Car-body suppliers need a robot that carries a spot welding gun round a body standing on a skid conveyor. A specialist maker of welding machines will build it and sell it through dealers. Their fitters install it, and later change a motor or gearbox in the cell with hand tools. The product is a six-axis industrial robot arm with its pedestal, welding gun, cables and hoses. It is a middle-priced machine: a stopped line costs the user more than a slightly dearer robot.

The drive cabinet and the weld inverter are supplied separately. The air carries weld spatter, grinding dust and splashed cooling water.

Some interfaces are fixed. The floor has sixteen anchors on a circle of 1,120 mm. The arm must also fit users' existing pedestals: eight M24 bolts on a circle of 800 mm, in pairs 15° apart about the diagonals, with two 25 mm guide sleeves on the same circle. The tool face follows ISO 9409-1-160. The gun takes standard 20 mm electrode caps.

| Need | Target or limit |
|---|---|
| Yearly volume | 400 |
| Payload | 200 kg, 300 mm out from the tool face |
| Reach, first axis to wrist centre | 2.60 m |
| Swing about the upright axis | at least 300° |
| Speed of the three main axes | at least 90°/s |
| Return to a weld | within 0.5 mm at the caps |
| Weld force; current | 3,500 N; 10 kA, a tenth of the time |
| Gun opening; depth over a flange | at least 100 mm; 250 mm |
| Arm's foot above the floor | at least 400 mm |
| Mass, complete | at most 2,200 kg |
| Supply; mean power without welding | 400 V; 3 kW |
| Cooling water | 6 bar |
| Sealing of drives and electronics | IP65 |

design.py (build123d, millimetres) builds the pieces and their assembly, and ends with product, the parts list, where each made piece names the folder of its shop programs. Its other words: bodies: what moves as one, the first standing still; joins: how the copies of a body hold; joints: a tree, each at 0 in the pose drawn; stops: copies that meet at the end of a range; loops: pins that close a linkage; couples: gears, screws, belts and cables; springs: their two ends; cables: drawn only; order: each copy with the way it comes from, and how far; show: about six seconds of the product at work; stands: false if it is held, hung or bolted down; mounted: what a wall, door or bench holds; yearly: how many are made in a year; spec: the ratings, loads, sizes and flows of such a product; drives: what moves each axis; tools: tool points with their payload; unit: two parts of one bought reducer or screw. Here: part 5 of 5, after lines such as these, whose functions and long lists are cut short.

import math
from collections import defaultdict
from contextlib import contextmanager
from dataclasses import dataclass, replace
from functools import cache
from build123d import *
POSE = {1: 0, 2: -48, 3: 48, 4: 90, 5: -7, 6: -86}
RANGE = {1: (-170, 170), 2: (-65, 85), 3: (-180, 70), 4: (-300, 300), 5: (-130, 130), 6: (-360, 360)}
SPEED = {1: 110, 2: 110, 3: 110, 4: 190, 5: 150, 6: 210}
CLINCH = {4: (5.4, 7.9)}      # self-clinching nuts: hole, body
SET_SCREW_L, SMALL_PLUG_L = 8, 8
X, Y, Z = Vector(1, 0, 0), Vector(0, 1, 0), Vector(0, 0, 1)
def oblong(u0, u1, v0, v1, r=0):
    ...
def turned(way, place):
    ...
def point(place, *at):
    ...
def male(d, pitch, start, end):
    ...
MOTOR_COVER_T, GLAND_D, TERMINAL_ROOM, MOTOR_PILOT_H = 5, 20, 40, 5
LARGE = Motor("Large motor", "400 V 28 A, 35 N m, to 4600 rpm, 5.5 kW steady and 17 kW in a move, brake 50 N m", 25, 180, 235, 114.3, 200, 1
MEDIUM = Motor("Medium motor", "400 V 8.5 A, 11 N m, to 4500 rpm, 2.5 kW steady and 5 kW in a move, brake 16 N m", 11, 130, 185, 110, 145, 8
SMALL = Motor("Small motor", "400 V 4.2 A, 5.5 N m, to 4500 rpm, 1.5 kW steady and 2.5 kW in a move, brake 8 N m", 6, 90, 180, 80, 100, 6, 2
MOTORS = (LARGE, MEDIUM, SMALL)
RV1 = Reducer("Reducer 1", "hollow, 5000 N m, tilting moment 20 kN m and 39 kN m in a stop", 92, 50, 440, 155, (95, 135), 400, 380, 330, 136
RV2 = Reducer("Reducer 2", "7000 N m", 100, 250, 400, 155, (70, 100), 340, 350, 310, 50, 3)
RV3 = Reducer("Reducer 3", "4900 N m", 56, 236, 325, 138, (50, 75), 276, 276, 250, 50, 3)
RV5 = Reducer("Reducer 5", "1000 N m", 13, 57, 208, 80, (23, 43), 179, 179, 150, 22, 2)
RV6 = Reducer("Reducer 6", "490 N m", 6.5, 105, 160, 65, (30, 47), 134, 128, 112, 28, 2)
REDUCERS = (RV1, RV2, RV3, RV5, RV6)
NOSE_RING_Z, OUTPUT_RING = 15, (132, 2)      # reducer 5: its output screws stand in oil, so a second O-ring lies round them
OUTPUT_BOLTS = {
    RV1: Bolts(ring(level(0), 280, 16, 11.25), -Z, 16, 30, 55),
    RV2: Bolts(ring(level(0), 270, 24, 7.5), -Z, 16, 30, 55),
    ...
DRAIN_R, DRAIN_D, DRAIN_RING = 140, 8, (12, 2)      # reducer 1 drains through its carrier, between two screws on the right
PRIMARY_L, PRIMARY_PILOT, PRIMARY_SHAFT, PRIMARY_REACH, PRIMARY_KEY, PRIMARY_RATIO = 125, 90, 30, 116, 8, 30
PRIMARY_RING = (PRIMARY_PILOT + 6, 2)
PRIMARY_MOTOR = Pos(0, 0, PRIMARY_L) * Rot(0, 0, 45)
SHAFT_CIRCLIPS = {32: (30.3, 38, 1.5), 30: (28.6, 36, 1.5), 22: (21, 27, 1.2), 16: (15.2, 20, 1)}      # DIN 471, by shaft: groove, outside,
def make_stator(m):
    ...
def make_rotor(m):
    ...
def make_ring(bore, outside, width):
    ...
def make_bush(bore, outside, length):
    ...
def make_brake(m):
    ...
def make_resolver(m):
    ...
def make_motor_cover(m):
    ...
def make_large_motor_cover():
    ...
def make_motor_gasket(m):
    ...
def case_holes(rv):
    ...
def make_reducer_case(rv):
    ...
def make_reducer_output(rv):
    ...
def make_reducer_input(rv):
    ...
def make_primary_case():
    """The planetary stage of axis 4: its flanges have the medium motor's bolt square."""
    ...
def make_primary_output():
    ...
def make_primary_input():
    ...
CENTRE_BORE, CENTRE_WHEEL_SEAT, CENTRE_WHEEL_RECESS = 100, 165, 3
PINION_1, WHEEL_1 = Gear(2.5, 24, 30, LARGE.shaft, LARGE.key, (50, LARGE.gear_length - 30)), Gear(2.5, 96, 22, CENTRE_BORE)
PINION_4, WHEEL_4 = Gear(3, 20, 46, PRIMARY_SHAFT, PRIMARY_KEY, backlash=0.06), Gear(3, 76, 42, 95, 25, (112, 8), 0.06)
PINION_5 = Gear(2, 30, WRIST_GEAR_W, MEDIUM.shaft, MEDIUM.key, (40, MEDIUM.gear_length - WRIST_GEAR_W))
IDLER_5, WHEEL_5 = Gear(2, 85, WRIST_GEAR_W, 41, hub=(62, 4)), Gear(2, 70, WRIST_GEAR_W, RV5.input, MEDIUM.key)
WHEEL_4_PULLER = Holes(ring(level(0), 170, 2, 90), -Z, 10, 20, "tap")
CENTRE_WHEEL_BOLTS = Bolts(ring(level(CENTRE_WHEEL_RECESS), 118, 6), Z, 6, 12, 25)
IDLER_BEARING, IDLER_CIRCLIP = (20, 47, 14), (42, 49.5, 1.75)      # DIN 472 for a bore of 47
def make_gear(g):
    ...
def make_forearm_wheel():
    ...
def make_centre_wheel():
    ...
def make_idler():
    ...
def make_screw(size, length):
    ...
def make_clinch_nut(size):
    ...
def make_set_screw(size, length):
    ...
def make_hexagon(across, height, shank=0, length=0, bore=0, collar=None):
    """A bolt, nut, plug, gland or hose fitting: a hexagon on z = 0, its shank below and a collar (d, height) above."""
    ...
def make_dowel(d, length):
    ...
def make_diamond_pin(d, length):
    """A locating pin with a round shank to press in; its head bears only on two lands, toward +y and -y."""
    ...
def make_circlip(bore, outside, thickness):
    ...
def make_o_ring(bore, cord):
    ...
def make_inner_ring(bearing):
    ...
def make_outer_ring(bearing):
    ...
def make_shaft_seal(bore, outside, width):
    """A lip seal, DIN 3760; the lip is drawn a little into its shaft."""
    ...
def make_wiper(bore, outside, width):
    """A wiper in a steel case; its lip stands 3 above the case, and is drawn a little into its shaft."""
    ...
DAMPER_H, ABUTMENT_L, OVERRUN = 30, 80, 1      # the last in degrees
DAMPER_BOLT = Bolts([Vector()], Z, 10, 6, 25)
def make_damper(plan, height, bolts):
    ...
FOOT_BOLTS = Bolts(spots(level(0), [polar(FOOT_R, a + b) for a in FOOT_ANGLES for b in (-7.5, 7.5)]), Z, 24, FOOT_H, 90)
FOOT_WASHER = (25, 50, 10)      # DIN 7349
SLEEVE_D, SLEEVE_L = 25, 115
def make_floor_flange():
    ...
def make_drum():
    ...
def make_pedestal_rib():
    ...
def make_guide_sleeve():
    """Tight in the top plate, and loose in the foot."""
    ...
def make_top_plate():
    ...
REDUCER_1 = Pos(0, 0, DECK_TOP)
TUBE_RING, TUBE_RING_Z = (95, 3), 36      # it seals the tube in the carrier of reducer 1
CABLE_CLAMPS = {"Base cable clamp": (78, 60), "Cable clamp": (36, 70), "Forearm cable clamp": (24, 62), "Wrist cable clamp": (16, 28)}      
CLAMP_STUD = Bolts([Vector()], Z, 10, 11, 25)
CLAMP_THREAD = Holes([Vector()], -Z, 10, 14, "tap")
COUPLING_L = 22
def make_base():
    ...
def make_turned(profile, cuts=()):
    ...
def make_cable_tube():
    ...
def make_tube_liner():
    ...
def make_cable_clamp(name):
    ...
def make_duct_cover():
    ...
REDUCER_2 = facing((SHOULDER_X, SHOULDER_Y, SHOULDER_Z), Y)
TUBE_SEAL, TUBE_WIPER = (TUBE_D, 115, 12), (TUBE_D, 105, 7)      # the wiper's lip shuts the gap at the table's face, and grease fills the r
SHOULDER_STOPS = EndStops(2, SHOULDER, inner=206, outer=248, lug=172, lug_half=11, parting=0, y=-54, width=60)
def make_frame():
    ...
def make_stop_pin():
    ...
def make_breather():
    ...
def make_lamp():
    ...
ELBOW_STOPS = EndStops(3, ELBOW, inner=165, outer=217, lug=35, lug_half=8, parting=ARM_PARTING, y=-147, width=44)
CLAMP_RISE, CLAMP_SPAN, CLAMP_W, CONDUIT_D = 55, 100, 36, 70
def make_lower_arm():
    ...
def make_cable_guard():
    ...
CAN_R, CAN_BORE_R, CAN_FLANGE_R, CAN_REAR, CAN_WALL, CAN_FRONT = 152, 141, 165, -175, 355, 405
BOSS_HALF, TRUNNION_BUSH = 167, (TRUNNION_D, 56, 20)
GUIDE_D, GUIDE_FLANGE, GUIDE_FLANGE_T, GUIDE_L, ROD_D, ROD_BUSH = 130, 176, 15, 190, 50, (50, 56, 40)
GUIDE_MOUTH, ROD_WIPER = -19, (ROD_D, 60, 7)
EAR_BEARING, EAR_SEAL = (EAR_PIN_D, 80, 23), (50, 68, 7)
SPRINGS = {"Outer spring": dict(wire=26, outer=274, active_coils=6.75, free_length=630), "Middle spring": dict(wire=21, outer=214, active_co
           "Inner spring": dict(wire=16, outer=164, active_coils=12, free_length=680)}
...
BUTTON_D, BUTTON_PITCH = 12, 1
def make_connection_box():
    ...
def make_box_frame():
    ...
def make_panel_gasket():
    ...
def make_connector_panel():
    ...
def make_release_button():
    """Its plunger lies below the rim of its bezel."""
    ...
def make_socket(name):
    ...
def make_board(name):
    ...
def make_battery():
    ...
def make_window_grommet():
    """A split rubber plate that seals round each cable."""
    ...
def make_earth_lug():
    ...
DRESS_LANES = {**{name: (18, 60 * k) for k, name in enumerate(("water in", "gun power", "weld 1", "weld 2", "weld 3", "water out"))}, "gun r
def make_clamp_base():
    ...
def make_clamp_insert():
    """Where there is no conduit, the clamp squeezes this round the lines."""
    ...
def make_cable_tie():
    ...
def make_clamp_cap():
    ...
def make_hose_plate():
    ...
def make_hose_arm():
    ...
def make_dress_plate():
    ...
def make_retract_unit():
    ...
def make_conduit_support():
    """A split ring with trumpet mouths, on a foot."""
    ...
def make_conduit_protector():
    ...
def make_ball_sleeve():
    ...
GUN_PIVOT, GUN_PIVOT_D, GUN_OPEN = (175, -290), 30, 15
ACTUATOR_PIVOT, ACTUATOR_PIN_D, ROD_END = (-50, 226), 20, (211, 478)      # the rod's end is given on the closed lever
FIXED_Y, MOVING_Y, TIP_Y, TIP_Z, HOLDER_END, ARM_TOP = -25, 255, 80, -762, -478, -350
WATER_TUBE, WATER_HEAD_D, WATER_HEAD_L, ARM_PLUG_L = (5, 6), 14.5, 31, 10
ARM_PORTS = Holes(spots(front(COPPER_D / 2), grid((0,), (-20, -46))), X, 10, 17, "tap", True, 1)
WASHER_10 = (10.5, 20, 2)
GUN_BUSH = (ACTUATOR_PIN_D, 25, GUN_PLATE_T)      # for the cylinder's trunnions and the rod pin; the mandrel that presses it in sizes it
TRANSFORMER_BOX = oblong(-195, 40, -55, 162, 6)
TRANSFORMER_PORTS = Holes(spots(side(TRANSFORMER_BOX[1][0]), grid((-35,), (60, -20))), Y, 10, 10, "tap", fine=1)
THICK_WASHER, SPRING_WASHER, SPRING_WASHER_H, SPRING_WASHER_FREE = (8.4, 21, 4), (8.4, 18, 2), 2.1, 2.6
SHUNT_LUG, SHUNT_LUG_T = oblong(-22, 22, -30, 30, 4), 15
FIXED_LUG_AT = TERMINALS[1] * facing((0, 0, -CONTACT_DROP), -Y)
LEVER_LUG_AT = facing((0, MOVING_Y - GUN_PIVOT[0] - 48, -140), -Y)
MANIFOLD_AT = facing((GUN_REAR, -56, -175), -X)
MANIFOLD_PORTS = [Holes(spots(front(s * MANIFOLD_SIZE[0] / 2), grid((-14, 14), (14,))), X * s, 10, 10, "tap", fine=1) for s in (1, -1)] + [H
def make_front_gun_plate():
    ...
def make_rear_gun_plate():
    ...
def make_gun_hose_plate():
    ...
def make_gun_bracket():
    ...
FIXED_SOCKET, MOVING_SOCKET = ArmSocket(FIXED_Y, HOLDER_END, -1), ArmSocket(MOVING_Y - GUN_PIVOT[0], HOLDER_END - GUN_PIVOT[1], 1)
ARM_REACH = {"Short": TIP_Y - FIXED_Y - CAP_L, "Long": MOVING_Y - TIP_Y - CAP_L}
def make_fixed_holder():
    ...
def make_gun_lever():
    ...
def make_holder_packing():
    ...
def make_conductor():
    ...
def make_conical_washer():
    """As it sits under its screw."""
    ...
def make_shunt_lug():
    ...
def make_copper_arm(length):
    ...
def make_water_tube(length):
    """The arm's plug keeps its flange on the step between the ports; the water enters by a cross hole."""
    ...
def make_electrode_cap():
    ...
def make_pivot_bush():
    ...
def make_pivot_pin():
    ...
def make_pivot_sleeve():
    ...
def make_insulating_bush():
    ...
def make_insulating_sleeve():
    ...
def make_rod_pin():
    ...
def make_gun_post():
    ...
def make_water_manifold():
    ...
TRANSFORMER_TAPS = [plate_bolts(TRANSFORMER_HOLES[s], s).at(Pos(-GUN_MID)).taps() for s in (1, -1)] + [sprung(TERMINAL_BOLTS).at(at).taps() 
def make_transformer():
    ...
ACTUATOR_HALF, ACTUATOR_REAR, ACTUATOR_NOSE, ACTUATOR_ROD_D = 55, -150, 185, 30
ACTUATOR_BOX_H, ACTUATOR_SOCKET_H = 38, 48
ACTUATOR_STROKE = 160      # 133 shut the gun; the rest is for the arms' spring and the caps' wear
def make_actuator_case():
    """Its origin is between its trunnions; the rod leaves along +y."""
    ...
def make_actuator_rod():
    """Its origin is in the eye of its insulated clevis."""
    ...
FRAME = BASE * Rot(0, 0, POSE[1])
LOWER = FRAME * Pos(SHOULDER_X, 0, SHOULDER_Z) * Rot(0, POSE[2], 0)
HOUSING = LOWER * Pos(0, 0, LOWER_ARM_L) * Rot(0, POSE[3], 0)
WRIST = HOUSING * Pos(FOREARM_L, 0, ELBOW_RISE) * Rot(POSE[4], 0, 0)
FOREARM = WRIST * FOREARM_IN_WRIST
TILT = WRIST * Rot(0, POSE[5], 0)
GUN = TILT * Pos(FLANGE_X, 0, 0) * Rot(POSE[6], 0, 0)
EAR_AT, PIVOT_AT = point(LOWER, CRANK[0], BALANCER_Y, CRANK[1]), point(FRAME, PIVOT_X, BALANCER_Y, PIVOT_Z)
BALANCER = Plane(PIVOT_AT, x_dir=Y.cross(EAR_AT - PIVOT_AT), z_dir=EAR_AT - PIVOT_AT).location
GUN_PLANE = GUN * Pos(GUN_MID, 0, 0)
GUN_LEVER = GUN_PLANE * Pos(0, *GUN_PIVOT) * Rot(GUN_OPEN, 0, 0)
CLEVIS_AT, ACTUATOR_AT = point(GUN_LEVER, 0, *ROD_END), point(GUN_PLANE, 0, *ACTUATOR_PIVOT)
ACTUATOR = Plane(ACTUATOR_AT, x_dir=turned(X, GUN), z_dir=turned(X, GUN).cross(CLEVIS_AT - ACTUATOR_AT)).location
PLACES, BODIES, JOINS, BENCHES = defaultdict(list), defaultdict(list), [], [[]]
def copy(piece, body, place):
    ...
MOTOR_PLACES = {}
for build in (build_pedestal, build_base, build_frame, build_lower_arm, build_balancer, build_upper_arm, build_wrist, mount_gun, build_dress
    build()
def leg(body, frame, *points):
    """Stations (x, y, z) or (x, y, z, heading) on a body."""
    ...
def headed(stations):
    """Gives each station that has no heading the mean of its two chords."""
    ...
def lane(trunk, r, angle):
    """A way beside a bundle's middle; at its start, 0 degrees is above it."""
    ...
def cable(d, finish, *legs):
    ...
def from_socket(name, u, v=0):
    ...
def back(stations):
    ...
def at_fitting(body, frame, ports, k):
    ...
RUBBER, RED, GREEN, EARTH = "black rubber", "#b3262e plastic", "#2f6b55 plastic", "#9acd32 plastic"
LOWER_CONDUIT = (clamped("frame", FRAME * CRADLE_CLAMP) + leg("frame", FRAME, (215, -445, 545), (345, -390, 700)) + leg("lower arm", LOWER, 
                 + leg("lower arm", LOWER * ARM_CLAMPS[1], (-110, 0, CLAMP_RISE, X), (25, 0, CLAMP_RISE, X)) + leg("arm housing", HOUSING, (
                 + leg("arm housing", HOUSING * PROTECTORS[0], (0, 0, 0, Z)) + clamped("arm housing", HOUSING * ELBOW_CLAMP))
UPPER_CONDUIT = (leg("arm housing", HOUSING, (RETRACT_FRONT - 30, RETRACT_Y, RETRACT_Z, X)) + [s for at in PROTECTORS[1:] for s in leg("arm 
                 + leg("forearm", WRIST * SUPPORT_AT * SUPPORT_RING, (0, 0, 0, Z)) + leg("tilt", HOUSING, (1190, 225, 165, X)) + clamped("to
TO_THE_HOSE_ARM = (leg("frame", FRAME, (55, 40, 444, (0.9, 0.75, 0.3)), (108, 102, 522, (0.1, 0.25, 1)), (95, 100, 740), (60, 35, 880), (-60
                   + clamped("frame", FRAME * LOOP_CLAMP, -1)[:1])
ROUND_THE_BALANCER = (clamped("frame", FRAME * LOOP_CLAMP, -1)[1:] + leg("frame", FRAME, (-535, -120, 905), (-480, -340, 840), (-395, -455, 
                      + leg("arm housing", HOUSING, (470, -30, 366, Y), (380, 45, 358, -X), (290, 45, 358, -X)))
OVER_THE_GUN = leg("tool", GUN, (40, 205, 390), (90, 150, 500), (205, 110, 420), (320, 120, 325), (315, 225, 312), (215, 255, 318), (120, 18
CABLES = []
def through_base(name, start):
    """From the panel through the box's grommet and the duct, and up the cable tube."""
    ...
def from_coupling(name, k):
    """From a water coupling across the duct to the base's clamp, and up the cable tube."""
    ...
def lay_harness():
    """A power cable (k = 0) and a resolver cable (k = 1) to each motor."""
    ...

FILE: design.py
def lay_dress_pack():
    """Two weld cores and their earth, the gun's servo and resolver cables and two water hoses, from the base to the junction box, and from there to the gun."""
    CABLES.extend(cable(CONDUIT_D, RUBBER, way) for way in (LOWER_CONDUIT, UPPER_CONDUIT))
    manifold, servo = GUN * MANIFOLD_AT, lambda x: leg("actuator", ACTUATOR, (x, ACTUATOR_REAR + 30, ACTUATOR_HALF + ACTUATOR_SOCKET_H, -Z))
    transformer = lambda x, z: leg("tool", GUN_PLANE, (x, TRANSFORMER_BOX[1][0], z, -Y))
    ends = {**{f"weld {k + 1}": lane(OVER_THE_GUN, 20, 120 * k) + transformer(25, 80 + 20 * k) for k in range(3)},
            "water in": lane(OVER_THE_GUN, 20, 60) + leg("tool", GUN, (168, 108, 102, -Z)) + back(at_fitting("tool", GUN_PLANE, TRANSFORMER_PORTS, 0)),
            "water out": leg("tool", GUN, (0, 165, 345), (-40, 110, 240), (-45, 125, 60), (-23, 128, -70), (-5, -3, -170)) + back(at_fitting("tool", manifold, MANIFOLD_PORTS[2], 1)),
            "gun power": leg("tool", GUN, (30, 100, 395), (42, -90, 478), (112, -175, 472), (160, -195, 390)) + servo(-24),
            "gun resolver": leg("tool", GUN, (50, 105, 385), (68, -90, 455), (140, -165, 462), (200, -185, 385)) + servo(24)}
    plugs = {**{f"weld {k + 1}": from_socket("Weld socket", 16 * k - 16) for k in range(3)}, "gun power": from_socket("Power socket", -45, 8), "gun resolver": from_socket("Signal socket", -15)}
    hoses = {"water in": RED, "water out": GREEN}
    CABLES.append(cable(5, RUBBER, lane(UPPER_CONDUIT, 26, 30), lane(OVER_THE_GUN, 20, 180), transformer(45, 140)))      # thermal switch, on two cores of the resolver cable as far as the junction box
    for k, (name, end) in enumerate(ends.items()):
        d, (r, angle), finish = LANES[name][0], DRESS_LANES[name], hoses.get(name, RUBBER)
        start = from_coupling(name, list(hoses).index(name)) if name in hoses else through_base(name, plugs[name])
        CABLES.append(cable(d, finish, start, back(lane(back(headed(TO_THE_HOSE_ARM)), r, -angle)), lane(ROUND_THE_BALANCER, r, angle)))
        CABLES.append(cable(10 if name in hoses else d, finish, lane(UPPER_CONDUIT, r, 60 * k), end))
    for (body, middle, way), (_, above, _) in list(zip(headed(ROUND_THE_BALANCER), lane(ROUND_THE_BALANCER, 1, 0)))[1:6:2]:
        BENCHES[-1].append({"put": [copy("Cable tie", body, Plane(middle, x_dir=above - middle, z_dir=way).location)], "in_place": "tied"})


def lay_gun():
    """The water passes the transformer, and then both arms side by side. The shunt leads the current to the lever."""
    manifold = GUN * MANIFOLD_AT
    CABLES.append(cable(10, RED, at_fitting("tool", GUN_PLANE, TRANSFORMER_PORTS, 1), leg("tool", GUN, (152, 108, -68, -Z), (100, 118, -125, -X), (25, 60, -150), (8, -12, -161)),
                        back(at_fitting("tool", manifold, MANIFOLD_PORTS[2], 0))))
    to_holder = [[(70, -190, -195), (55, -225, -125), (150, -230, -80), (240, -220, -115), (240, -195, -205), (258, -125, -300), (272, -62, -355)], [(130, -165, -240), (215, -145, -345), (270, -68, -392)]]
    for k, finish in enumerate((RED, GREEN)):
        CABLES.append(cable(10, finish, at_fitting("tool", manifold, MANIFOLD_PORTS[1], k), leg("tool", GUN, *to_holder[k]), back(at_fitting("tool", GUN_PLANE, FIXED_SOCKET.ports, k))))
        CABLES.append(cable(10, finish, at_fitting("tool", manifold, MANIFOLD_PORTS[0], k), leg("tool", GUN, (75, 130, -200 - 25 * k)),
                            leg("gun lever", GUN_LEVER, (-110, 55, -45 - 26 * k)), back(at_fitting("gun lever", GUN_LEVER, MOVING_SOCKET.ports, k))))
    for x in (-15, 0, 15):      # one laminated strap of 44 x 14
        CABLES.append(cable(14, "copper", leg("tool", GUN_PLANE * Pos(x) * FIXED_LUG_AT, (0, 0, SHUNT_LUG_T, Z)), leg("tool", GUN_PLANE, (x, 108, -215, -Z), (x, 80, -330, -Z), (x, 135, -425)),
                            leg("gun lever", GUN_LEVER * Pos(x) * LEVER_LUG_AT, (0, 0, SHUNT_LUG_T, -Z))))


for lay in (lay_harness, lay_dress_pack, lay_gun):
    lay()

# ---------------------------------------------------------------- Pieces
WHITE, ORANGE, BLACK = "#c9cac6 paint", "#f59e0b paint", "black paint"
IRON, S235, ALU, CAST_ALU = "ductile iron", "mild steel S235", "aluminium 6061-T6", "aluminium A356"
C45, ALLOY, GEAR_STEEL, ACETAL = "steel C45", "alloy steel 42CrMo4", "case-hardening steel 16MnCr5", "acetal (POM)"


def made(material, finish, *names, **more):
    return {name: {"folder": name.lower().replace(" ", "_"), "material": material, "finish": finish, **more} for name in names}


def bought(name, what, material, finish, grams, **more):
    return {name: {"bought": what, "material": material, "finish": finish, "grams": round(grams), **more}}


def female(d, pitch, length):
    return {"male": False, "d": d, "pitch": pitch, "from": [0, 0, 0], "to": [0, 0, length]}


def o_ring_piece(owner, sizes):
    return {f"{owner} O-ring": {"bought": "ORING {}x{}".format(*sizes), "material": "rubber NBR"}}


def motor_pieces(m):
    what = f"AC servo motor {m.rating}, with shaft seal, resolver, thermistor and 24 V spring brake"
    return {**bought(f"{m.name} stator", what, "steel", WHITE, 745 * m.kg, threads=m.cover_bolts.taps().threads()), **bought(f"{m.name} rotor", what, "steel", "steel", 175 * m.kg),
            **bought(f"{m.name} brake", what, "steel", "zinc steel", 55 * m.kg), **bought(f"{m.name} resolver", what, "steel", "copper", 25 * m.kg),
            **made(CAST_ALU if m.box else ALU, WHITE, f"{m.name} cover"), **o_ring_piece(m.name, m.o_ring)}


def reducer_pieces(rv):
    what = f"cycloidal reducer {rv.ratio}:1, {rv.rating}, with main bearings and seal"
    return {**bought(f"{rv.name} case", what, "steel", WHITE, 235 * rv.kg, threads=case_holes(rv).threads() if rv is RV1 else []),
            **bought(f"{rv.name} output", what, "steel", "steel", 743 * rv.kg, threads=[] if rv is RV5 else OUTPUT_BOLTS[rv].taps().threads()),
            **bought(f"{rv.name} input gear", what, "steel", "steel", 22 * rv.kg, threads=CENTRE_WHEEL_BOLTS.at(Pos(0, 0, CENTRE_WHEEL_SEAT - CENTRE_WHEEL_RECESS)).taps().threads() if rv is RV1 else []),
            **o_ring_piece(rv.name, rv.o_ring)}


def ground_gear(name, g, grams, **more):
    what = f"ground spur gear, module {g.module}, {g.teeth} teeth, bore {g.bore} H7 with keyway, case-hardened to 60 HRC, ISO 1328 class 5"
    return bought(name, what, GEAR_STEEL, "steel", grams, **more)


def bearing_pieces(name, what, grams):
    return {**bought(f"{name} inner ring", what, "steel", "steel", 0.4 * grams), **bought(f"{name} outer ring", what, "steel", "steel", 0.6 * grams)}


def circlip_piece(name, shaft):
    return bought(name, f"circlip DIN 471, {shaft} x {SHAFT_CIRCLIPS[shaft][2]}", "spring steel", "blackened steel", shaft / 10, flexible=True)


def seal_piece(name, sizes):
    return bought(name, "radial shaft seal DIN 3760 {} x {} x {}".format(*sizes), "rubber FKM", "black rubber", sizes[1] * sizes[2] / 20)


PRIMARY_NAME = f"planetary gearbox {PRIMARY_RATIO}:1, 310 N m, 1 arcmin, with taper roller bearings for 12 kN on the pinion and 25 kN in a stop"
ACTUATOR_NAME = f"electric cylinder 4 kN, 6 kN peak, {ACTUATOR_STROKE} mm stroke, with hardened steel trunnions, insulated clevis and 400 V 4 A servo motor with resolver and brake"
PIECES = {
    **made(S235, ORANGE, "Floor flange", "Drum", "Pedestal rib", "Top plate"),
    **made(IRON, WHITE, "Base", "Frame", "Lower arm", "Balancer housing", "Arm housing", "Wrist fork", "Tilt housing"),
    **made(IRON, WHITE, "Forearm", threads=[male(NUT[0], 2, NUT_Z - 20, NUT_Z - 2)]),
    **made(CAST_ALU, WHITE, "Wrist gear cover", "Wrist cable cover", "Motor hood"), **made(ALU, WHITE, "Housing cover"),
    **made(S235, WHITE, "Duct cover", "Rear plate"), **made("steel DC01", "#9a9c9c paint", "Connection box", "Connector panel"), **made(S235, BLACK, "Hose plate", "Hose arm", "Dress plate", "Gun hose plate"),
    **made(ALU, BLACK, "Forearm hatch"), **made(C45, "zinc steel", "Cable tube"), **made(ACETAL, "black plastic", "Tube liner", "Cable guide", "Edge bush"),
    **made(GEAR_STEEL, "steel", "Centre wheel", "Axis 1 pinion", "Axis 5 wheel", "Axis 5 idler", "Axis 5 pinion"),
    **made(ALLOY, "zinc steel", "Stop pin"), **made(C45, "zinc steel", "Ear cover", "Rod pin", "Pivot pin"), **made(C45, "steel", "Idler pin", "Tilt trunnion", "Ear spacer"),
    **made(ALLOY, "zinc steel", "Ear pin", "Trunnion pin"), **made(ALLOY, "blackened steel", "Tool flange"),
    **made(ALLOY, "blackened steel", "Link ear", threads=EAR_THREAD.threads()), **made(ALLOY, "chrome", "Piston rod", threads=[male(24, 3, ROD_L + 6, ROD_L + ROD_STUD), male(24, 3, -6, -ROD_NUT_STUD)]),
    **made(IRON, "dark grey paint", "Rod guide"), **made(IRON, "cast iron", "Piston"), **made("spring steel", "blackened steel", *SPRINGS),
    **made("FR4", "green plastic", *BOARDS),
    **made(ALU, "aluminium", "Clamp base", "Clamp cap", "Gun bracket", "Front gun plate", "Rear gun plate", "Fixed holder", "Gun lever", "Gun post"), **made("phenolic laminate", "grey plastic", "Holder packing"),
    **made("copper", "copper", "Conductor", "Short copper arm", "Long copper arm"),      # the arms are copper-chromium-zirconium, which comes aged to yield at 380 MPa, is bent cold and is never heated
    **made("phenolic laminate", "brown plastic", "Pivot bush"), **made("brass C360", "brass", "Water manifold"),
    **made("rubber NBR", "black rubber", "Wrist gasket", "Hatch gasket", *[f"{m.name} gasket" for m in MOTORS]),
    **made("card", "green plastic", "Housing gasket"),      # oil-proof aramid fibre sheet
    **made(C45, "blackened steel", "Eccentric ring"), **made(C45, "steel", "Setting ring"), **made(ALLOY, "steel", "Pivot sleeve"), **made("phenolic laminate", "brown plastic", "Insulating bush"),
    **made(S235, "#9a9c9c paint", "Box frame"), **made("rubber NBR", "black rubber", "Panel gasket"),
    **o_ring_piece("Eccentric", ECCENTRIC_RING), **o_ring_piece("Drain", DRAIN_RING), **o_ring_piece("Tube", TUBE_RING), **o_ring_piece("Primary gearbox", PRIMARY_RING), **o_ring_piece("Output", OUTPUT_RING),
    **{name: piece for m in MOTORS for name, piece in motor_pieces(m).items()},
    **{name: piece for rv in REDUCERS for name, piece in reducer_pieces(rv).items()},
    **bought("Primary gearbox case", PRIMARY_NAME, "steel", WHITE, 5500, threads=MEDIUM.bolts.at(PRIMARY_MOTOR).taps(MEDIUM.flange).threads()),
    **bought("Primary gearbox output", PRIMARY_NAME, "steel", "steel", 2000), **bought("Primary gearbox input", PRIMARY_NAME, "steel", "steel", 500),
    **ground_gear("Axis 4 pinion", PINION_4, 740), **ground_gear("Axis 4 wheel", WHEEL_4, 11150, threads=WHEEL_4_PULLER.threads()),
    **bearing_pieces("Front bearing", "taper roller bearing 32926, 130 x 180 x 32", 2400), **bearing_pieces("Rear bearing", "taper roller bearing 32920, 100 x 140 x 25", 1150),
    **bearing_pieces("Ear bearing", "spherical roller bearing 22208, 40 x 80 x 23", 530), **bearing_pieces("Tilt bearing", "ball bearing 61914-2RS, 70 x 100 x 16", 350),
    **bearing_pieces("Idler bearing", "ball bearing 6204, 20 x 47 x 14", 106),
    **seal_piece("Tube seal", TUBE_SEAL), **seal_piece("Front seal", FRONT_SEAL), **seal_piece("Rear seal", REAR_SEAL), **seal_piece("Ear seal", EAR_SEAL),
    **bought("Tube wiper", "wiper seal in a steel case {} x {} x {}/10".format(*TUBE_WIPER), "rubber NBR", "black rubber", 35),
    **bought("Rod wiper", "wiper seal in a steel case {} x {} x {}/10".format(*ROD_WIPER), "rubber NBR", "black rubber", 18),
    **bought("Trunnion bush", "graphite-plugged plain bush 50 x 56 x 20", "phosphor bronze", "bronze", 90), **bought("Rod bush", "graphite-plugged plain bush 50 x 56 x 40", "phosphor bronze", "bronze", 180),
    **bought("Guide sleeve", f"stepped guide sleeve {SLEEVE_D} x {SLEEVE_L}", "steel", "blackened steel", 275), **bought("Wheel key", "parallel key DIN 6885, 25 x 14 x 45", "steel", "steel", 109),
    **bought("Shaft nut", "self-locking shaft nut KMK 18, M90 x 2", "steel", "steel", 620, threads=[female(NUT[0], 2, NUT[2])]),
    **bought("Damper", "polyurethane buffer 42 x 60 x 30 on a steel plate", "TPU", "grey plastic", 130), **bought("Elbow damper", "polyurethane buffer 52 x 44 x 30 on a steel plate", "TPU", "grey plastic", 115),
    **bought("Wrist damper", "polyurethane buffer 24 x 56 x 14 on a steel plate", "TPU", "grey plastic", 35),
    **bought("Gun bush", "oil-filled sintered bush 20 x 25 x 16", "sintered bronze", "bronze", 19), **bought("Insulating sleeve", "flanged glass-epoxy insulating sleeve for M10", "FR4", "brown plastic", 3),
    **bought("Clamp insert", "slit rubber insert for a 70 mm clamp, seven lines", "rubber EPDM", "black rubber", 160), **bought("Cable tie", "cable tie 9 x 200", "PA6", "black plastic", 3, flexible=True),
    **bought("Release button", "sealed push button M12 x 1, IP67, momentary, 24 V 3 A, with guard ring", "stainless steel 304", "nickel", 10, threads=[male(BUTTON_D, BUTTON_PITCH, 0, STANDOFF_L - 1)]),
    **circlip_piece("Pinion circlip", PRIMARY_SHAFT), **circlip_piece("Wheel circlip", RV5.input), **circlip_piece("Large motor circlip", LARGE.shaft), **circlip_piece("Medium motor circlip", MEDIUM.shaft),
    **bought("Cable guard", "rubber chafing block 90 x 76 x 24", "rubber NBR", "black rubber", 170),
    **bought("Oil plug", "screw plug M16 x 1.5 with bonded seal", "steel", "zinc steel", 25, threads=[male(16, 1.5, 0, -10)]),
    **bought("Small oil plug", "screw plug DIN 906, M10 x 1 with coated taper thread", "steel", "zinc steel", 4, threads=[male(10, 1, 0, -SMALL_PLUG_L)]),
    **bought("Cable gland", "cable gland M20 x 1.5 for cables of 7 to 13", "brass", "nickel", 40, threads=[male(GLAND_D, 1.5, 0, -6)]),
    **bought("Hose fitting", "push-in fitting for 10 mm hose, M10 x 1 with coated taper thread", "brass", "brass", 15, threads=[male(10, 1, 0, -8)]),
    **bought("Arm plug", "screw plug DIN 906, M16 x 1.5 with coated taper thread", "brass", "brass", 13, threads=[male(16, 1.5, 0, -ARM_PLUG_L)]),
    **bought("Short water tube", "PTFE electrode water tube 6 x 0.5 x 450 with head", "PTFE", "white plastic", 9, flexible=True), **bought("Long water tube", "PTFE electrode water tube 6 x 0.5 x 520 with head", "PTFE", "white plastic", 10, flexible=True),
    **{name: piece for clamp, (bore, _) in CABLE_CLAMPS.items()
       for name, piece in bought(clamp, f"rubber-lined split cable clamp {bore} mm with M10 boss", "steel", "zinc steel", 120 + bore if bore > 20 else 70, threads=CLAMP_THREAD.threads()).items()},
    **bought("Window grommet", "split cable entry plate 90 mm for 2.5 mm sheet, 18 cables, IP66", "rubber EPDM", "black rubber", 70), **bought("Earth lug", "ring terminal M6 for 6 mm2", "copper", "zinc steel", 3),
    **bought("Idler circlip", "circlip DIN 472, 47 x 1.75", "spring steel", "blackened steel", 7, flexible=True), **bought("Foot washer", "thick washer DIN 7349 for M24", "steel", "zinc steel", 115),
    **bought("Water coupling", "bulkhead water coupling M16 x 1.5", "brass", "nickel", 90, threads=[male(16, 1.5, 0, -22)]),
    **bought("Signal lamp", "amber LED signal lamp 24 V 2 W", "PC", "#e8901a plastic", 160, threads=[male(16, 1.5, 0, -12)]),
    **bought("Battery", "lithium backup battery pack 7.2 V 17 Ah, primary cells with fuse, protection diode and thermistor", "ABS", "black plastic", 240),
    **bought("Power socket", "bulkhead socket Han-Modular 24 B, 500 V, 10 poles of 70 A and 20 of 16 A", "aluminium", "dark grey paint", 380),
    **bought("Signal socket", "bulkhead socket Han 6 B, 24 poles, 250 V 10 A", "aluminium", "dark grey paint", 190),
    **bought("Weld socket", "bulkhead socket Han 6 B, 2 poles and earth, 1000 V 100 A", "aluminium", "black paint", 260),
    **bought("Retract unit", "dress pack retract unit for 70 mm conduit, with steel foot and junction box", "PA6", "#1b1b33 plastic", 11000),
    **bought("Transformer", "medium-frequency welding transformer 500 V 90 kVA, 50:1, with rectifier, water cooled, with thermal switch", "aluminium", "#8f9092 paint", 30000, threads=[t for taps in TRANSFORMER_TAPS for t in taps.threads()]),
    **bought("Actuator case", ACTUATOR_NAME, "aluminium", "#a3a3a3 paint", 11000), **bought("Actuator rod", ACTUATOR_NAME, "steel", "chrome", 3000),
    **bought("Shunt lug", "end lug of a laminated copper shunt, 600 mm2, with silver-plated face", "copper", "copper", 335), **bought("Electrode cap", "male electrode cap 20 mm, CuCrZr", "copper", "copper", 45),
    **bought("Breather", "breather plug M16 x 1.5", "PA6", "black plastic", 20, threads=[male(16, 1.5, 0, -12)]),
    **bought("Conduit support", "sliding support for 70 mm conduit, split, with trumpet mouths", "PA6-GF30", "black plastic", 260),
    **bought("Trunnion grommet", "slit sealing insert {} x {} for cables of 7 and 9".format(*GROMMET_FREE), "rubber NBR", "black rubber", 32),
    **bought("Conduit protector", "split wear ring for 70 mm conduit", "PA6", "dark grey plastic", 150), **bought("Ball sleeve", "split ball sleeve for 70 mm conduit", "PA6", "#23235a plastic", 350),
    **bought("Thick washer M8", "hardened thick washer DIN 7349, {} x {} x {}".format(*THICK_WASHER), "steel", "zinc steel", 9),
    **bought("Conical washer M8", "conical spring washer DIN 6796, {} x {} x {}, {} high when free".format(*SPRING_WASHER, SPRING_WASHER_FREE), "spring steel", "zinc steel", 3),
    **bought("Idler washer", "large washer ISO 7093 M8", "steel", "zinc steel", 6),
    **{name: {"bought": standard} for name, standard in {
        "Foot bolt": f"ISO4017 M24x{FOOT_BOLTS.length}", "Piston nut": "ISO7040 M24", "Nut M8": "ISO4032 M8", "Breather nut": "ISO4035 M16x1.5",
        "Button nut": f"ISO4035 M{BUTTON_D}x{BUTTON_PITCH}", "Set screw": f"ISO4026 M6x{SET_SCREW_L}", "Clamp stud": f"ROD M10x{CLAMP_STUD.length}",
        **{f"Locknut M{d}": f"ISO7040 M{d}" for d in (6, 12, 20)}, **{f"Washer M{d}": f"ISO7089 M{d}" for d in (10, 12, 20)},
        **{f"Clinch nut M{d}": f"CLINCH M{d}" for d in CLINCH}, "Clinch stud": f"STUD M{STUD_D}x{STUD_L}", "Standoff": f"STANDOFF M3x{STANDOFF_L}"}.items()},
    **{name: {"bought": name.replace(kind, standard), "finish": "zinc steel"} for name in PLACES for kind, standard in (("Screw", "ISO4762"), ("Dowel", "ISO2338")) if name.startswith(kind)},
    **bought("Diamond pin 8x20", "diamond locating pin 8 x 20, shank r6, hardened and ground", "steel", "zinc steel", 7),
    **bought("Diamond pin 12x24", "diamond locating pin 12 x 24, shank r6, hardened and ground", "steel", "zinc steel", 18),
}


def copies(piece, shape):
    return [place * shape for place in PLACES[piece]]


if __name__ == "__main__":
    assembly = Compound(children=[
        *copies("Floor flange", make_floor_flange()),  # Floor flange
        *copies("Drum", make_drum()),  # Drum
        *copies("Pedestal rib", make_pedestal_rib()),  # Pedestal rib
        *copies("Top plate", make_top_plate()),  # Top plate
        *copies("Guide sleeve", make_guide_sleeve()),  # Guide sleeve
        *copies("Base", make_base()),  # Base
        *copies("Dowel 12x24", make_dowel(12, 24)),  # Dowel 12x24
        *copies("Diamond pin 12x24", make_diamond_pin(12, 24)),  # Diamond pin 12x24
        *copies("Drain O-ring", make_o_ring(*DRAIN_RING)),  # Drain O-ring
        *copies("Reducer 1 case", make_reducer_case(RV1)),  # Reducer 1 case
        *copies("Reducer 1 output", make_reducer_output(RV1)),  # Reducer 1 output
        *copies("Reducer 1 input gear", make_reducer_input(RV1)),  # Reducer 1 input gear
        *copies("Screw M16x55", make_screw(16, 55)),  # Screw M16x55
        *copies("Cable tube", make_cable_tube()),  # Cable tube
        *copies("Tube liner", make_tube_liner()),  # Tube liner
        *copies("Tube O-ring", make_o_ring(*TUBE_RING)),  # Tube O-ring
        *copies("Screw M5x16", make_screw(5, 16)),  # Screw M5x16
        *copies("Clamp stud", make_turned(oblong(0, 5, -CLAMP_STUD.length, 0))),  # Clamp stud
        *copies("Base cable clamp", make_cable_clamp("Base cable clamp")),  # Base cable clamp
        *copies("Foot washer", make_ring(*FOOT_WASHER)),  # Foot washer
        *copies("Foot bolt", make_hexagon(36, 15, 24, FOOT_BOLTS.length)),  # Foot bolt
        *copies("Breather", make_breather()),  # Breather
        *copies("Duct cover", make_duct_cover()),  # Duct cover
        *copies("Screw M6x12", make_screw(6, 12)),  # Screw M6x12
        *copies("Connection box", make_connection_box()),  # Connection box
        *copies("Box frame", make_box_frame()),  # Box frame
        *copies("Clinch stud", make_turned(oblong(0, STUD_D / 2, 0, STUD_L))),  # Clinch stud
        *copies("Window grommet", make_window_grommet()),  # Window grommet
        *copies("Screw M8x16", make_screw(8, 16)),  # Screw M8x16
        *copies("Earth lug", make_earth_lug()),  # Earth lug
        *copies("Locknut M6", make_hexagon(10, 5.2, bore=6, collar=(9, 7))),  # Locknut M6
        *copies("Battery", make_battery()),  # Battery
        *copies("Panel gasket", make_panel_gasket()),  # Panel gasket
        *copies("Connector panel", make_connector_panel()),  # Connector panel
        *copies("Clinch nut M4", make_clinch_nut(4)),  # Clinch nut M4
        *copies("Release button", make_release_button()),  # Release button
        *copies("Button nut", make_hexagon(18, 6, bore=BUTTON_D)),  # Button nut
        *copies("Breather nut", make_hexagon(24, 8, bore=16)),  # Breather nut
        *copies("Standoff", make_ring(3, STANDOFF_D, STANDOFF_L)),  # Standoff
        *copies("Measurement board", make_board("Measurement board")),  # Measurement board
        *copies("Screw M3x8", make_screw(3, 8)),  # Screw M3x8
        *copies("Brake release board", make_board("Brake release board")),  # Brake release board
        *copies("Power socket", make_socket("Power socket")),  # Power socket
        *copies("Screw M4x10", make_screw(4, 10)),  # Screw M4x10
        *copies("Signal socket", make_socket("Signal socket")),  # Signal socket
        *copies("Weld socket", make_socket("Weld socket")),  # Weld socket
        *copies("Water coupling", make_hexagon(24, 8, 16, COUPLING_L, 10, (22, 45))),  # Water coupling
        *copies("Screw M5x10", make_screw(5, 10)),  # Screw M5x10
        *copies("Centre wheel", make_centre_wheel()),  # Centre wheel
        *copies("Screw M6x25", make_screw(6, 25)),  # Screw M6x25
        *copies("Reducer 1 O-ring", make_o_ring(*RV1.o_ring)),  # Reducer 1 O-ring
        *copies("Frame", make_frame()),  # Frame
        *copies("Tube seal", make_shaft_seal(*TUBE_SEAL)),  # Tube seal
        *copies("Tube wiper", make_wiper(*TUBE_WIPER)),  # Tube wiper
        *copies("Stop pin", make_stop_pin()),  # Stop pin
        *copies("Set screw", make_set_screw(6, SET_SCREW_L)),  # Set screw
        *copies("Screw M16x110", make_screw(16, 110)),  # Screw M16x110
        *copies("Oil plug", make_hexagon(17, 8, 16, 10, collar=(22, 3))),  # Oil plug
        *copies("Damper", make_damper(SHOULDER_STOPS.plan, DAMPER_H, DAMPER_BOLT)),  # Damper
        *copies("Cable clamp", make_cable_clamp("Cable clamp")),  # Cable clamp
        *copies("Signal lamp", make_lamp()),  # Signal lamp
        *copies("Large motor stator", make_stator(LARGE)),  # Large motor stator
        *copies("Large motor rotor", make_rotor(LARGE)),  # Large motor rotor
        *copies("Large motor brake", make_brake(LARGE)),  # Large motor brake
        *copies("Large motor resolver", make_resolver(LARGE)),  # Large motor resolver
        *copies("Large motor O-ring", make_o_ring(*LARGE.o_ring)),  # Large motor O-ring
        *copies("Axis 1 pinion", make_gear(PINION_1)),  # Axis 1 pinion
        *copies("Large motor circlip", make_circlip(*SHAFT_CIRCLIPS[LARGE.shaft])),  # Large motor circlip
        *copies("Large motor gasket", make_motor_gasket(LARGE)),  # Large motor gasket
        *copies("Large motor cover", make_large_motor_cover()),  # Large motor cover
        *copies("Cable gland", make_hexagon(24, 5, GLAND_D, 6, LARGE.cable, (22, 18))),  # Cable gland
        *copies("Screw M12x35", make_screw(12, 35)),  # Screw M12x35
        *copies("Reducer 2 O-ring", make_o_ring(*RV2.o_ring)),  # Reducer 2 O-ring
        *copies("Reducer 2 case", make_reducer_case(RV2)),  # Reducer 2 case
        *copies("Reducer 2 output", make_reducer_output(RV2)),  # Reducer 2 output
        *copies("Reducer 2 input gear", make_reducer_input(RV2)),  # Reducer 2 input gear
        *copies("Screw M12x50", make_screw(12, 50)),  # Screw M12x50
        *copies("Lower arm", make_lower_arm()),  # Lower arm
        *copies("Elbow damper", make_damper(ELBOW_STOPS.plan, DAMPER_H, DAMPER_BOLT)),  # Elbow damper
        *copies("Screw M10x25", make_screw(10, 25)),  # Screw M10x25
        *copies("Cable guard", make_cable_guard()),  # Cable guard
        *copies("Screw M6x20", make_screw(6, 20)),  # Screw M6x20
        *copies("Balancer housing", make_balancer_housing()),  # Balancer housing
        *copies("Trunnion bush", make_bush(*TRUNNION_BUSH)),  # Trunnion bush
        *copies("Rod guide", make_rod_guide()),  # Rod guide
        *copies("Rod bush", make_bush(*ROD_BUSH)),  # Rod bush
        *copies("Rod wiper", make_wiper(*ROD_WIPER)),  # Rod wiper
        *copies("Screw M8x25", make_screw(8, 25)),  # Screw M8x25
        *copies("Outer spring", make_spring("Outer spring")),  # Outer spring
        *copies("Middle spring", make_spring("Middle spring")),  # Middle spring
        *copies("Inner spring", make_spring("Inner spring")),  # Inner spring
        *copies("Piston rod", make_piston_rod()),  # Piston rod
        *copies("Piston", make_piston()),  # Piston
        *copies("Piston nut", make_hexagon(36, 21.5, bore=24, collar=(32, 28.7))),  # Piston nut
        *copies("Rear plate", make_rear_plate()),  # Rear plate
        *copies("Screw M10x30", make_screw(10, 30)),  # Screw M10x30
        *copies("Link ear", make_link_ear()),  # Link ear
        *copies("Ear seal", make_shaft_seal(*EAR_SEAL)),  # Ear seal
        *copies("Ear bearing inner ring", make_inner_ring(EAR_BEARING)),  # Ear bearing inner ring
        *copies("Ear bearing outer ring", make_outer_ring(EAR_BEARING)),  # Ear bearing outer ring
        *copies("Ear cover", make_ear_cover()),  # Ear cover
        *copies("Ear spacer", make_ear_spacer()),  # Ear spacer
        *copies("Trunnion pin", make_trunnion_pin()),  # Trunnion pin
        *copies("Ear pin", make_ear_pin()),  # Ear pin
        *copies("Locknut M20", make_hexagon(30, 18, bore=20, collar=(27, 24))),  # Locknut M20
        *copies("Arm housing", make_arm_housing()),  # Arm housing
        *copies("Front bearing inner ring", make_inner_ring(FRONT_BEARING)),  # Front bearing inner ring
        *copies("Front bearing outer ring", make_outer_ring(FRONT_BEARING)),  # Front bearing outer ring
        *copies("Front seal", make_shaft_seal(*FRONT_SEAL)),  # Front seal
        *copies("Forearm", make_forearm()),  # Forearm
        *copies("Setting ring", make_setting_ring()),  # Setting ring
        *copies("Rear bearing inner ring", make_inner_ring(REAR_BEARING)),  # Rear bearing inner ring
        *copies("Rear bearing outer ring", make_outer_ring(REAR_BEARING)),  # Rear bearing outer ring
        *copies("Wheel key", make_key(*FOREARM_KEY)),  # Wheel key
        *copies("Axis 4 wheel", make_forearm_wheel()),  # Axis 4 wheel
        *copies("Shaft nut", make_locknut()),  # Shaft nut
        *copies("Dowel 8x20", make_dowel(8, 20)),  # Dowel 8x20
        *copies("Diamond pin 8x20", make_diamond_pin(8, 20)),  # Diamond pin 8x20
        *copies("Housing gasket", make_housing_gasket()),  # Housing gasket
        *copies("Housing cover", make_housing_cover()),  # Housing cover
        *copies("Screw M8x30", make_screw(8, 30)),  # Screw M8x30
        *copies("Rear seal", make_shaft_seal(*REAR_SEAL)),  # Rear seal
        *copies("Cable guide", make_cable_guide()),  # Cable guide
        *copies("Eccentric ring", make_eccentric_ring()),  # Eccentric ring
        *copies("Eccentric O-ring", make_o_ring(*ECCENTRIC_RING)),  # Eccentric O-ring
        *copies("Primary gearbox case", make_primary_case()),  # Primary gearbox case
        *copies("Primary gearbox output", make_primary_output()),  # Primary gearbox output
        *copies("Primary gearbox input", make_primary_input()),  # Primary gearbox input
        *copies("Primary gearbox O-ring", make_o_ring(*PRIMARY_RING)),  # Primary gearbox O-ring
        *copies("Axis 4 pinion", make_gear(PINION_4)),  # Axis 4 pinion
        *copies("Pinion circlip", make_circlip(*SHAFT_CIRCLIPS[PRIMARY_SHAFT])),  # Pinion circlip
        *copies("Medium motor stator", make_stator(MEDIUM)),  # Medium motor stator
        *copies("Medium motor rotor", make_rotor(MEDIUM)),  # Medium motor rotor
        *copies("Medium motor brake", make_brake(MEDIUM)),  # Medium motor brake
        *copies("Medium motor resolver", make_resolver(MEDIUM)),  # Medium motor resolver
        *copies("Medium motor O-ring", make_o_ring(*MEDIUM.o_ring)),  # Medium motor O-ring
        *copies("Medium motor gasket", make_motor_gasket(MEDIUM)),  # Medium motor gasket
        *copies("Medium motor cover", make_motor_cover(MEDIUM)),  # Medium motor cover
        *copies("Reducer 3 O-ring", make_o_ring(*RV3.o_ring)),  # Reducer 3 O-ring
        *copies("Reducer 3 case", make_reducer_case(RV3)),  # Reducer 3 case
        *copies("Reducer 3 output", make_reducer_output(RV3)),  # Reducer 3 output
        *copies("Reducer 3 input gear", make_reducer_input(RV3)),  # Reducer 3 input gear
        *copies("Screw M12x45", make_screw(12, 45)),  # Screw M12x45
        *copies("Screw M16x50", make_screw(16, 50)),  # Screw M16x50
        *copies("Wrist fork", make_wrist_fork()),  # Wrist fork
        *copies("Wrist damper", make_damper(WRIST_DAMPER, WRIST_DAMPER_H, WRIST_DAMPER_BOLTS)),  # Wrist damper
        *copies("Tilt housing", make_tilt_housing()),  # Tilt housing
        *copies("Reducer 6 O-ring", make_o_ring(*RV6.o_ring)),  # Reducer 6 O-ring
        *copies("Reducer 6 case", make_reducer_case(RV6)),  # Reducer 6 case
        *copies("Reducer 6 output", make_reducer_output(RV6)),  # Reducer 6 output
        *copies("Reducer 6 input gear", make_reducer_input(RV6)),  # Reducer 6 input gear
        *copies("Screw M6x30", make_screw(6, 30)),  # Screw M6x30
        *copies("Small oil plug", make_set_screw(10, SMALL_PLUG_L)),  # Small oil plug
        *copies("Small motor stator", make_stator(SMALL)),  # Small motor stator
        *copies("Small motor rotor", make_rotor(SMALL)),  # Small motor rotor
        *copies("Small motor brake", make_brake(SMALL)),  # Small motor brake
        *copies("Small motor resolver", make_resolver(SMALL)),  # Small motor resolver
        *copies("Small motor O-ring", make_o_ring(*SMALL.o_ring)),  # Small motor O-ring
        *copies("Small motor gasket", make_motor_gasket(SMALL)),  # Small motor gasket
        *copies("Small motor cover", make_motor_cover(SMALL)),  # Small motor cover
        *copies("Edge bush", make_edge_bush()),  # Edge bush
        *copies("Motor hood", make_motor_hood()),  # Motor hood
        *copies("Tool flange", make_tool_flange()),  # Tool flange
        *copies("Reducer 5 case", make_reducer_case(RV5)),  # Reducer 5 case
        *copies("Reducer 5 output", make_reducer_output(RV5)),  # Reducer 5 output
        *copies("Reducer 5 input gear", make_reducer_input(RV5)),  # Reducer 5 input gear
        *copies("Reducer 5 O-ring", make_o_ring(*RV5.o_ring)),  # Reducer 5 O-ring
        *copies("Output O-ring", make_o_ring(*OUTPUT_RING)),  # Output O-ring
        *copies("Screw M10x80", make_screw(10, 80)),  # Screw M10x80

        *copies("Tilt bearing inner ring", make_inner_ring(TILT_BEARING)),  # Tilt bearing inner ring
        *copies("Tilt bearing outer ring", make_outer_ring(TILT_BEARING)),  # Tilt bearing outer ring
        *copies("Trunnion grommet", make_trunnion_grommet()),  # Trunnion grommet
        *copies("Tilt trunnion", make_tilt_trunnion()),  # Tilt trunnion
        *copies("Screw M6x50", make_screw(6, 50)),  # Screw M6x50
        *copies("Axis 5 pinion", make_gear(PINION_5)),  # Axis 5 pinion
        *copies("Medium motor circlip", make_circlip(*SHAFT_CIRCLIPS[MEDIUM.shaft])),  # Medium motor circlip
        *copies("Axis 5 wheel", make_gear(WHEEL_5)),  # Axis 5 wheel
        *copies("Wheel circlip", make_circlip(*SHAFT_CIRCLIPS[RV5.input])),  # Wheel circlip
        *copies("Idler pin", make_idler_pin()),  # Idler pin
        *copies("Axis 5 idler", make_idler()),  # Axis 5 idler
        *copies("Idler bearing inner ring", make_inner_ring(IDLER_BEARING)),  # Idler bearing inner ring
        *copies("Idler bearing outer ring", make_outer_ring(IDLER_BEARING)),  # Idler bearing outer ring
        *copies("Idler circlip", make_circlip(*IDLER_CIRCLIP)),  # Idler circlip
        *copies("Idler washer", make_ring(8.4, 24, 2)),  # Idler washer
        *copies("Screw M8x80", make_screw(8, 80)),  # Screw M8x80
        *copies("Wrist gasket", make_wrist_gasket()),  # Wrist gasket
        *copies("Wrist gear cover", make_wrist_gear_cover()),  # Wrist gear cover
        *copies("Wrist cable clamp", make_cable_clamp("Wrist cable clamp")),  # Wrist cable clamp
        *copies("Forearm cable clamp", make_cable_clamp("Forearm cable clamp")),  # Forearm cable clamp
        *copies("Wrist cable cover", make_wrist_cable_cover()),  # Wrist cable cover
        *copies("Hatch gasket", make_hatch_gasket()),  # Hatch gasket
        *copies("Forearm hatch", make_forearm_hatch()),  # Forearm hatch
        *copies("Gun bracket", make_gun_bracket()),  # Gun bracket
        *copies("Rear gun plate", make_rear_gun_plate()),  # Rear gun plate
        *copies("Gun bush", make_bush(*GUN_BUSH)),  # Gun bush
        *copies("Insulating bush", make_insulating_bush()),  # Insulating bush
        *copies("Transformer", make_transformer()),  # Transformer
        *copies("Hose fitting", make_hexagon(14, 6, 10, 8, 6, (13, 16))),  # Hose fitting
        *copies("Conductor", make_conductor()),  # Conductor
        *copies("Thick washer M8", make_ring(*THICK_WASHER)),  # Thick washer M8
        *copies("Conical washer M8", make_conical_washer()),  # Conical washer M8
        *copies("Shunt lug", make_shunt_lug()),  # Shunt lug
        *copies("Screw M8x40", make_screw(8, 40)),  # Screw M8x40
        *copies("Screw M8x50", make_screw(8, 50)),  # Screw M8x50
        *copies("Nut M8", make_hexagon(13, 6.8, bore=8)),  # Nut M8
        *copies("Holder packing", make_holder_packing()),  # Holder packing
        *copies("Fixed holder", make_fixed_holder()),  # Fixed holder
        *copies("Short copper arm", make_copper_arm("Short")),  # Short copper arm
        *copies("Electrode cap", make_electrode_cap()),  # Electrode cap
        *copies("Short water tube", make_water_tube("Short")),  # Short water tube
        *copies("Arm plug", make_set_screw(16, ARM_PLUG_L)),  # Arm plug
        *copies("Screw M8x35", make_screw(8, 35)),  # Screw M8x35
        *copies("Gun post", make_gun_post()),  # Gun post
        *copies("Gun lever", make_gun_lever()),  # Gun lever
        *copies("Pivot bush", make_pivot_bush()),  # Pivot bush
        *copies("Pivot sleeve", make_pivot_sleeve()),  # Pivot sleeve
        *copies("Long copper arm", make_copper_arm("Long")),  # Long copper arm
        *copies("Long water tube", make_water_tube("Long")),  # Long water tube
        *copies("Actuator case", make_actuator_case()),  # Actuator case
        *copies("Actuator rod", make_actuator_rod()),  # Actuator rod
        *copies("Rod pin", make_rod_pin()),  # Rod pin
        *copies("Washer M12", make_ring(13, 24, 2.5)),  # Washer M12
        *copies("Locknut M12", make_hexagon(18, 10.8, bore=12, collar=(16, 14.4))),  # Locknut M12
        *copies("Front gun plate", make_front_gun_plate()),  # Front gun plate
        *copies("Dowel 16x150", make_dowel(16, 150)),  # Dowel 16x150
        *copies("Pivot pin", make_pivot_pin()),  # Pivot pin
        *copies("Washer M20", make_ring(21, 37, 3)),  # Washer M20
        *copies("Screw M10x35", make_screw(10, 35)),  # Screw M10x35
        *copies("Insulating sleeve", make_insulating_sleeve()),  # Insulating sleeve
        *copies("Water manifold", make_water_manifold()),  # Water manifold
        *copies("Screw M6x45", make_screw(6, 45)),  # Screw M6x45
        *copies("Washer M10", make_ring(*WASHER_10)),  # Washer M10
        *copies("Screw M10x130", make_screw(10, 130)),  # Screw M10x130
        *copies("Hose plate", make_hose_plate()),  # Hose plate
        *copies("Clamp base", make_clamp_base()),  # Clamp base
        *copies("Clamp cap", make_clamp_cap()),  # Clamp cap
        *copies("Hose arm", make_hose_arm()),  # Hose arm
        *copies("Clamp insert", make_clamp_insert()),  # Clamp insert
        *copies("Dress plate", make_dress_plate()),  # Dress plate
        *copies("Retract unit", make_retract_unit()),  # Retract unit
        *copies("Conduit support", make_conduit_support()),  # Conduit support
        *copies("Gun hose plate", make_gun_hose_plate()),  # Gun hose plate
        *copies("Ball sleeve", make_ball_sleeve()),  # Ball sleeve
        *copies("Conduit protector", make_conduit_protector()),  # Conduit protector
        *copies("Cable tie", make_cable_tie()),  # Cable tie
    ])

# ---------------------------------------------------------------- Motion
AXES = {1: (FRAME, Z), 2: (LOWER, Y), 3: (HOUSING, Y), 4: (WRIST, X), 5: (TILT, Y), 6: (GUN, X)}
LINKS = ["base", "frame", "lower arm", "arm housing", "forearm", "tilt", "tool"]
BEARINGS_AT = {1: FRAME * REDUCER_1, 2: FRAME * REDUCER_2, 3: HOUSING * REDUCER_3, 4: FOREARM * Pos(0, 0, FRONT_BEARING_X - 20), 5: WRIST * REDUCER_5, 6: TILT * REDUCER_6}
FIRST = {3: {"after": {"axis 2": -POSE[2]}}}      # the upper arm bends over backward with the lower arm upright
# Rated torque is the motor's times the ratio, at 78% through a cycloidal reducer and 90% on axis 4, or the reducer's rating if that is less; peak is what the gearbox bears.
# With 200 kg at 300 mm from the flange, weight asks at most 6,800 N m of axis 2 (12,300 less the balancer), 4,600 of axis 3 and 1,000 of axes 4 and 5.
# Full speed under that load is a short-time duty; the gun is under half of it. Reducer 1 bears a tilting moment of 15 kN m at full reach, and 26 kN m in a stop.
TORQUE = {1: (5000, 12500), 2: (6800, 17500), 3: (4900, 12250), 4: (1120, 2500), 5: (1000, 2500), 6: (450, 1200)}


def hinge(name, on, moves, at, axis, **more):
    frame, way = AXES[axis]
    return {"name": name, "type": "hinge", "on": on, "moves": moves, "at": at, "axis": turned(way, frame), **more}


def motor_copy(axis, part):
    m, _, place = MOTOR_PLACES[axis]
    return f"{m.name} {part}-{PLACES[f'{m.name} stator'].index(place) + 1}"


def reduction(follows, axis, rv, sign=1):
    return {"follows": follows, "drive": f"axis {axis}", "ratio": sign * rv.ratio, "between": [f"{rv.name} input gear-1", f"{rv.name} output-1"], "unit": True}


def mesh(follows, drive, follower, driver, between):
    return {"follows": follows, "drive": drive, "ratio": -driver.teeth / follower.teeth, "between": between}


def move(seconds, stroke, *angles):
    return {"move": {**{f"axis {k}": a for k, a in enumerate(angles, 1)}, "gun stroke": stroke}, "seconds": seconds}


GUN_THRUST, WELD_FORCE = (4000, 6000), 3500      # N: the cylinder's rated and peak thrust, and what the caps press with
GUN_STROKE = math.dist(ACTUATOR_PIVOT, (GUN_PIVOT[0] + ROD_END[0], GUN_PIVOT[1] + ROD_END[1])) - (CLEVIS_AT - ACTUATOR_AT).length

product = {
    "name": "Six-axis spot welding robot, 200 kg, 2.60 m, on a pedestal",
    "yearly": 400,
    "pieces": PIECES,
    "bodies": dict(BODIES),
    "joins": JOINS,
    "joints": [
        # The ranges are the bare robot's. With gun and dress pack on, the controller keeps axis 5 within 105 degrees and narrows axes 3, 4 and 6
        *[hinge(f"axis {k}", LINKS[k - 1], LINKS[k], point(BEARINGS_AT[k], 0, 0, 35), k, range=[end - POSE[k] for end in RANGE[k]], **FIRST.get(k, {})) for k in AXES],
        *[hinge(f"rotor {k}", body, f"rotor {k}", point(place, 0, 0, 10), k) for k, (_, body, place) in sorted(MOTOR_PLACES.items())],
        hinge("centre gear", "frame", "centre gear", point(FRAME * REDUCER_1, 0, 0, 80), 1),
        # Pinion 4, centre gear and wheel 5 run in their gearboxes' own bearings.
        hinge("pinion 4", "arm housing", "pinion 4", (HOUSING * PRIMARY).position, 4),
        hinge("wheel 5", "forearm", "wheel 5", point(WRIST * REDUCER_5, 0, 0, 50), 5),
        hinge("idler", "forearm", "idler", point(WRIST * IDLER_AT, 0, 0, IDLER_SEAT + 7), 5),
        hinge("balancer swing", "frame", "balancer", PIVOT_AT, 2),
        # The crank sets the rod's stroke: 212 from the lower arm upright to its full lean.
        {"name": "balancer stroke", "type": "slide", "on": "balancer", "moves": "balancer rod", "at": point(BALANCER, 0, 0, CAN_WALL), "axis": turned(Z, BALANCER)},
        hinge("gun lever", "tool", "gun lever", GUN_LEVER.position, 6),
        hinge("actuator swing", "tool", "actuator", ACTUATOR_AT, 6),
        {"name": "gun stroke", "type": "slide", "on": "actuator", "moves": "actuator rod", "at": point(ACTUATOR, 0, 150, 0), "axis": turned(Y, ACTUATOR), "range": [0, GUN_STROKE]},
    ],
    "loops": [{"between": ["balancer rod", "lower arm"], "at": EAR_AT, "axis": Y}, {"between": ["actuator rod", "gun lever"], "at": CLEVIS_AT, "axis": turned(X, GUN)}],
    "stops": [{"joint": "gun stroke", "at": GUN_STROKE, "between": ["Electrode cap-2", "Electrode cap-1"]}],
    "couples": [
        reduction("centre gear", 1, RV1, -1), mesh("rotor 1", "centre gear", PINION_1, WHEEL_1, ["Axis 1 pinion-1", "Centre wheel-1"]),
        reduction("rotor 2", 2, RV2), reduction("rotor 3", 3, RV3, -1),
        mesh("pinion 4", "axis 4", PINION_4, WHEEL_4, ["Axis 4 pinion-1", "Axis 4 wheel-1"]),
        {"follows": "rotor 4", "drive": "pinion 4", "ratio": PRIMARY_RATIO, "between": ["Primary gearbox input-1", "Primary gearbox output-1"], "unit": True},
        reduction("wheel 5", 5, RV5), mesh("idler", "wheel 5", IDLER_5, WHEEL_5, ["Axis 5 idler-1", "Axis 5 wheel-1"]), mesh("rotor 5", "idler", PINION_5, IDLER_5, ["Axis 5 pinion-1", "Axis 5 idler-1"]),
        reduction("rotor 6", 6, RV6),
    ],
    "springs": [{"copy": f"{name}-1", "from": ["balancer rod", PLACES[name][0].position], "to": ["balancer", point(BALANCER, 0, 0, CAN_WALL)]} for name in SPRINGS],
    "drives": [*[{"joint": f"axis {k}", "by": [motor_copy(k, "stator"), motor_copy(k, "rotor")], "rated": TORQUE[k][0], "peak": TORQUE[k][1], "speed": SPEED[k], "brake": True} for k in AXES],
               {"joint": "gun stroke", "by": ["Actuator case-1", "Actuator rod-1"], "rated": GUN_THRUST[0], "peak": GUN_THRUST[1], "speed": 250, "brake": True}],
    "tools": [{"on": "Tool flange-1", "at": GUN.position, "payload_kg": 200}],      # the gun's 95 kg are part of this
    # Rails, each fused in its cabinet, through the sockets on the connector panel:
    #   400 V three-phase, one drive a motor: 28 A (72 peak) to motors 1 to 3, 8.5 A to 4 and 5, 4.2 A to 6, 4 A to the gun's cylinder; power socket, one power cable each.
    #   24 V 8 A for the seven brakes: power socket, brake release board, two cores of each power cable. A 28 V clamp across each coil lets its brake close at once.
    #   24 V 2 A for releasing a brake by hand, which the stop doesn't cut: power socket, enabling button and that brake's button in series.
    #   24 V 0.3 A for the measurement board: signal socket. The board excites and reads the six resolvers and thermistors, one resolver cable each; on the 7.2 V battery it does so in bursts, and keeps count of the turns.
    #   24 V 0.1 A for the lamp and the gun's resolver: signal socket.
    #   500 V 1 kHz, 240 A a tenth of the time, from the weld inverter: weld socket, dress pack, transformer; 12 kA close through conductors, shunt, holder, lever, arms and caps.
    #   Earth: power socket to panel, box and base by a lead each, and to each motor in its power cable; weld socket to the transformer and its secondary. Holder and lever are insulated from the gun's plates.
    # The stop buttons are on the cabinet and the pendant, on two channels. The stop is of category 1: the drives halt the arm, the brakes' 24 V is cut, and then the drives' contactors open.
    "cables": CABLES,
    # Cables are drawn in and plugged before their covers close; the balancer is built under a press, and its ear is pinned with the lower arm upright
    "order": BENCHES[0],
    "show": [
        move(1.6, 0, -25, 65, -45, 90, 27, -94), move(0.4, GUN_STROKE, -25, 65, -45, 90, 27, -94), move(0.4, 0, -25, 65, -45, 90, 27, -94),
        move(1.3, 0, 30, 75, -65, 50, -26, -44), move(0.4, GUN_STROKE, 30, 75, -65, 50, -26, -44), move(0.4, 0, 30, 75, -65, 50, -26, -44), move(1.6, 0, 0, 0, 0, 0, 0, 0)],
    "stands": False,
    "mounted": ["Floor flange-1"],
    "spec": {"grams": 1735000, "volts": 400, "watts": 3000, "mates": [["Tool flange-1", "PCD 160"], ["Floor flange-1", "PCD 1120"]],
             "work": [{"drive": "gun stroke", "by": "motor", "out": "gun lever", "travel": GUN_OPEN, "newtons": WELD_FORCE * (GUN_PIVOT[1] - TIP_Z), "rated": GUN_THRUST[0]}],
             "flows": [{"of": "water", "bar": 6, **{end: point(place, p - X * 3) for end, p in zip(("in", "out"), ARM_PORTS.points)}} for length in ARM_REACH for place in PLACES[f"{length} copper arm"]]},
}
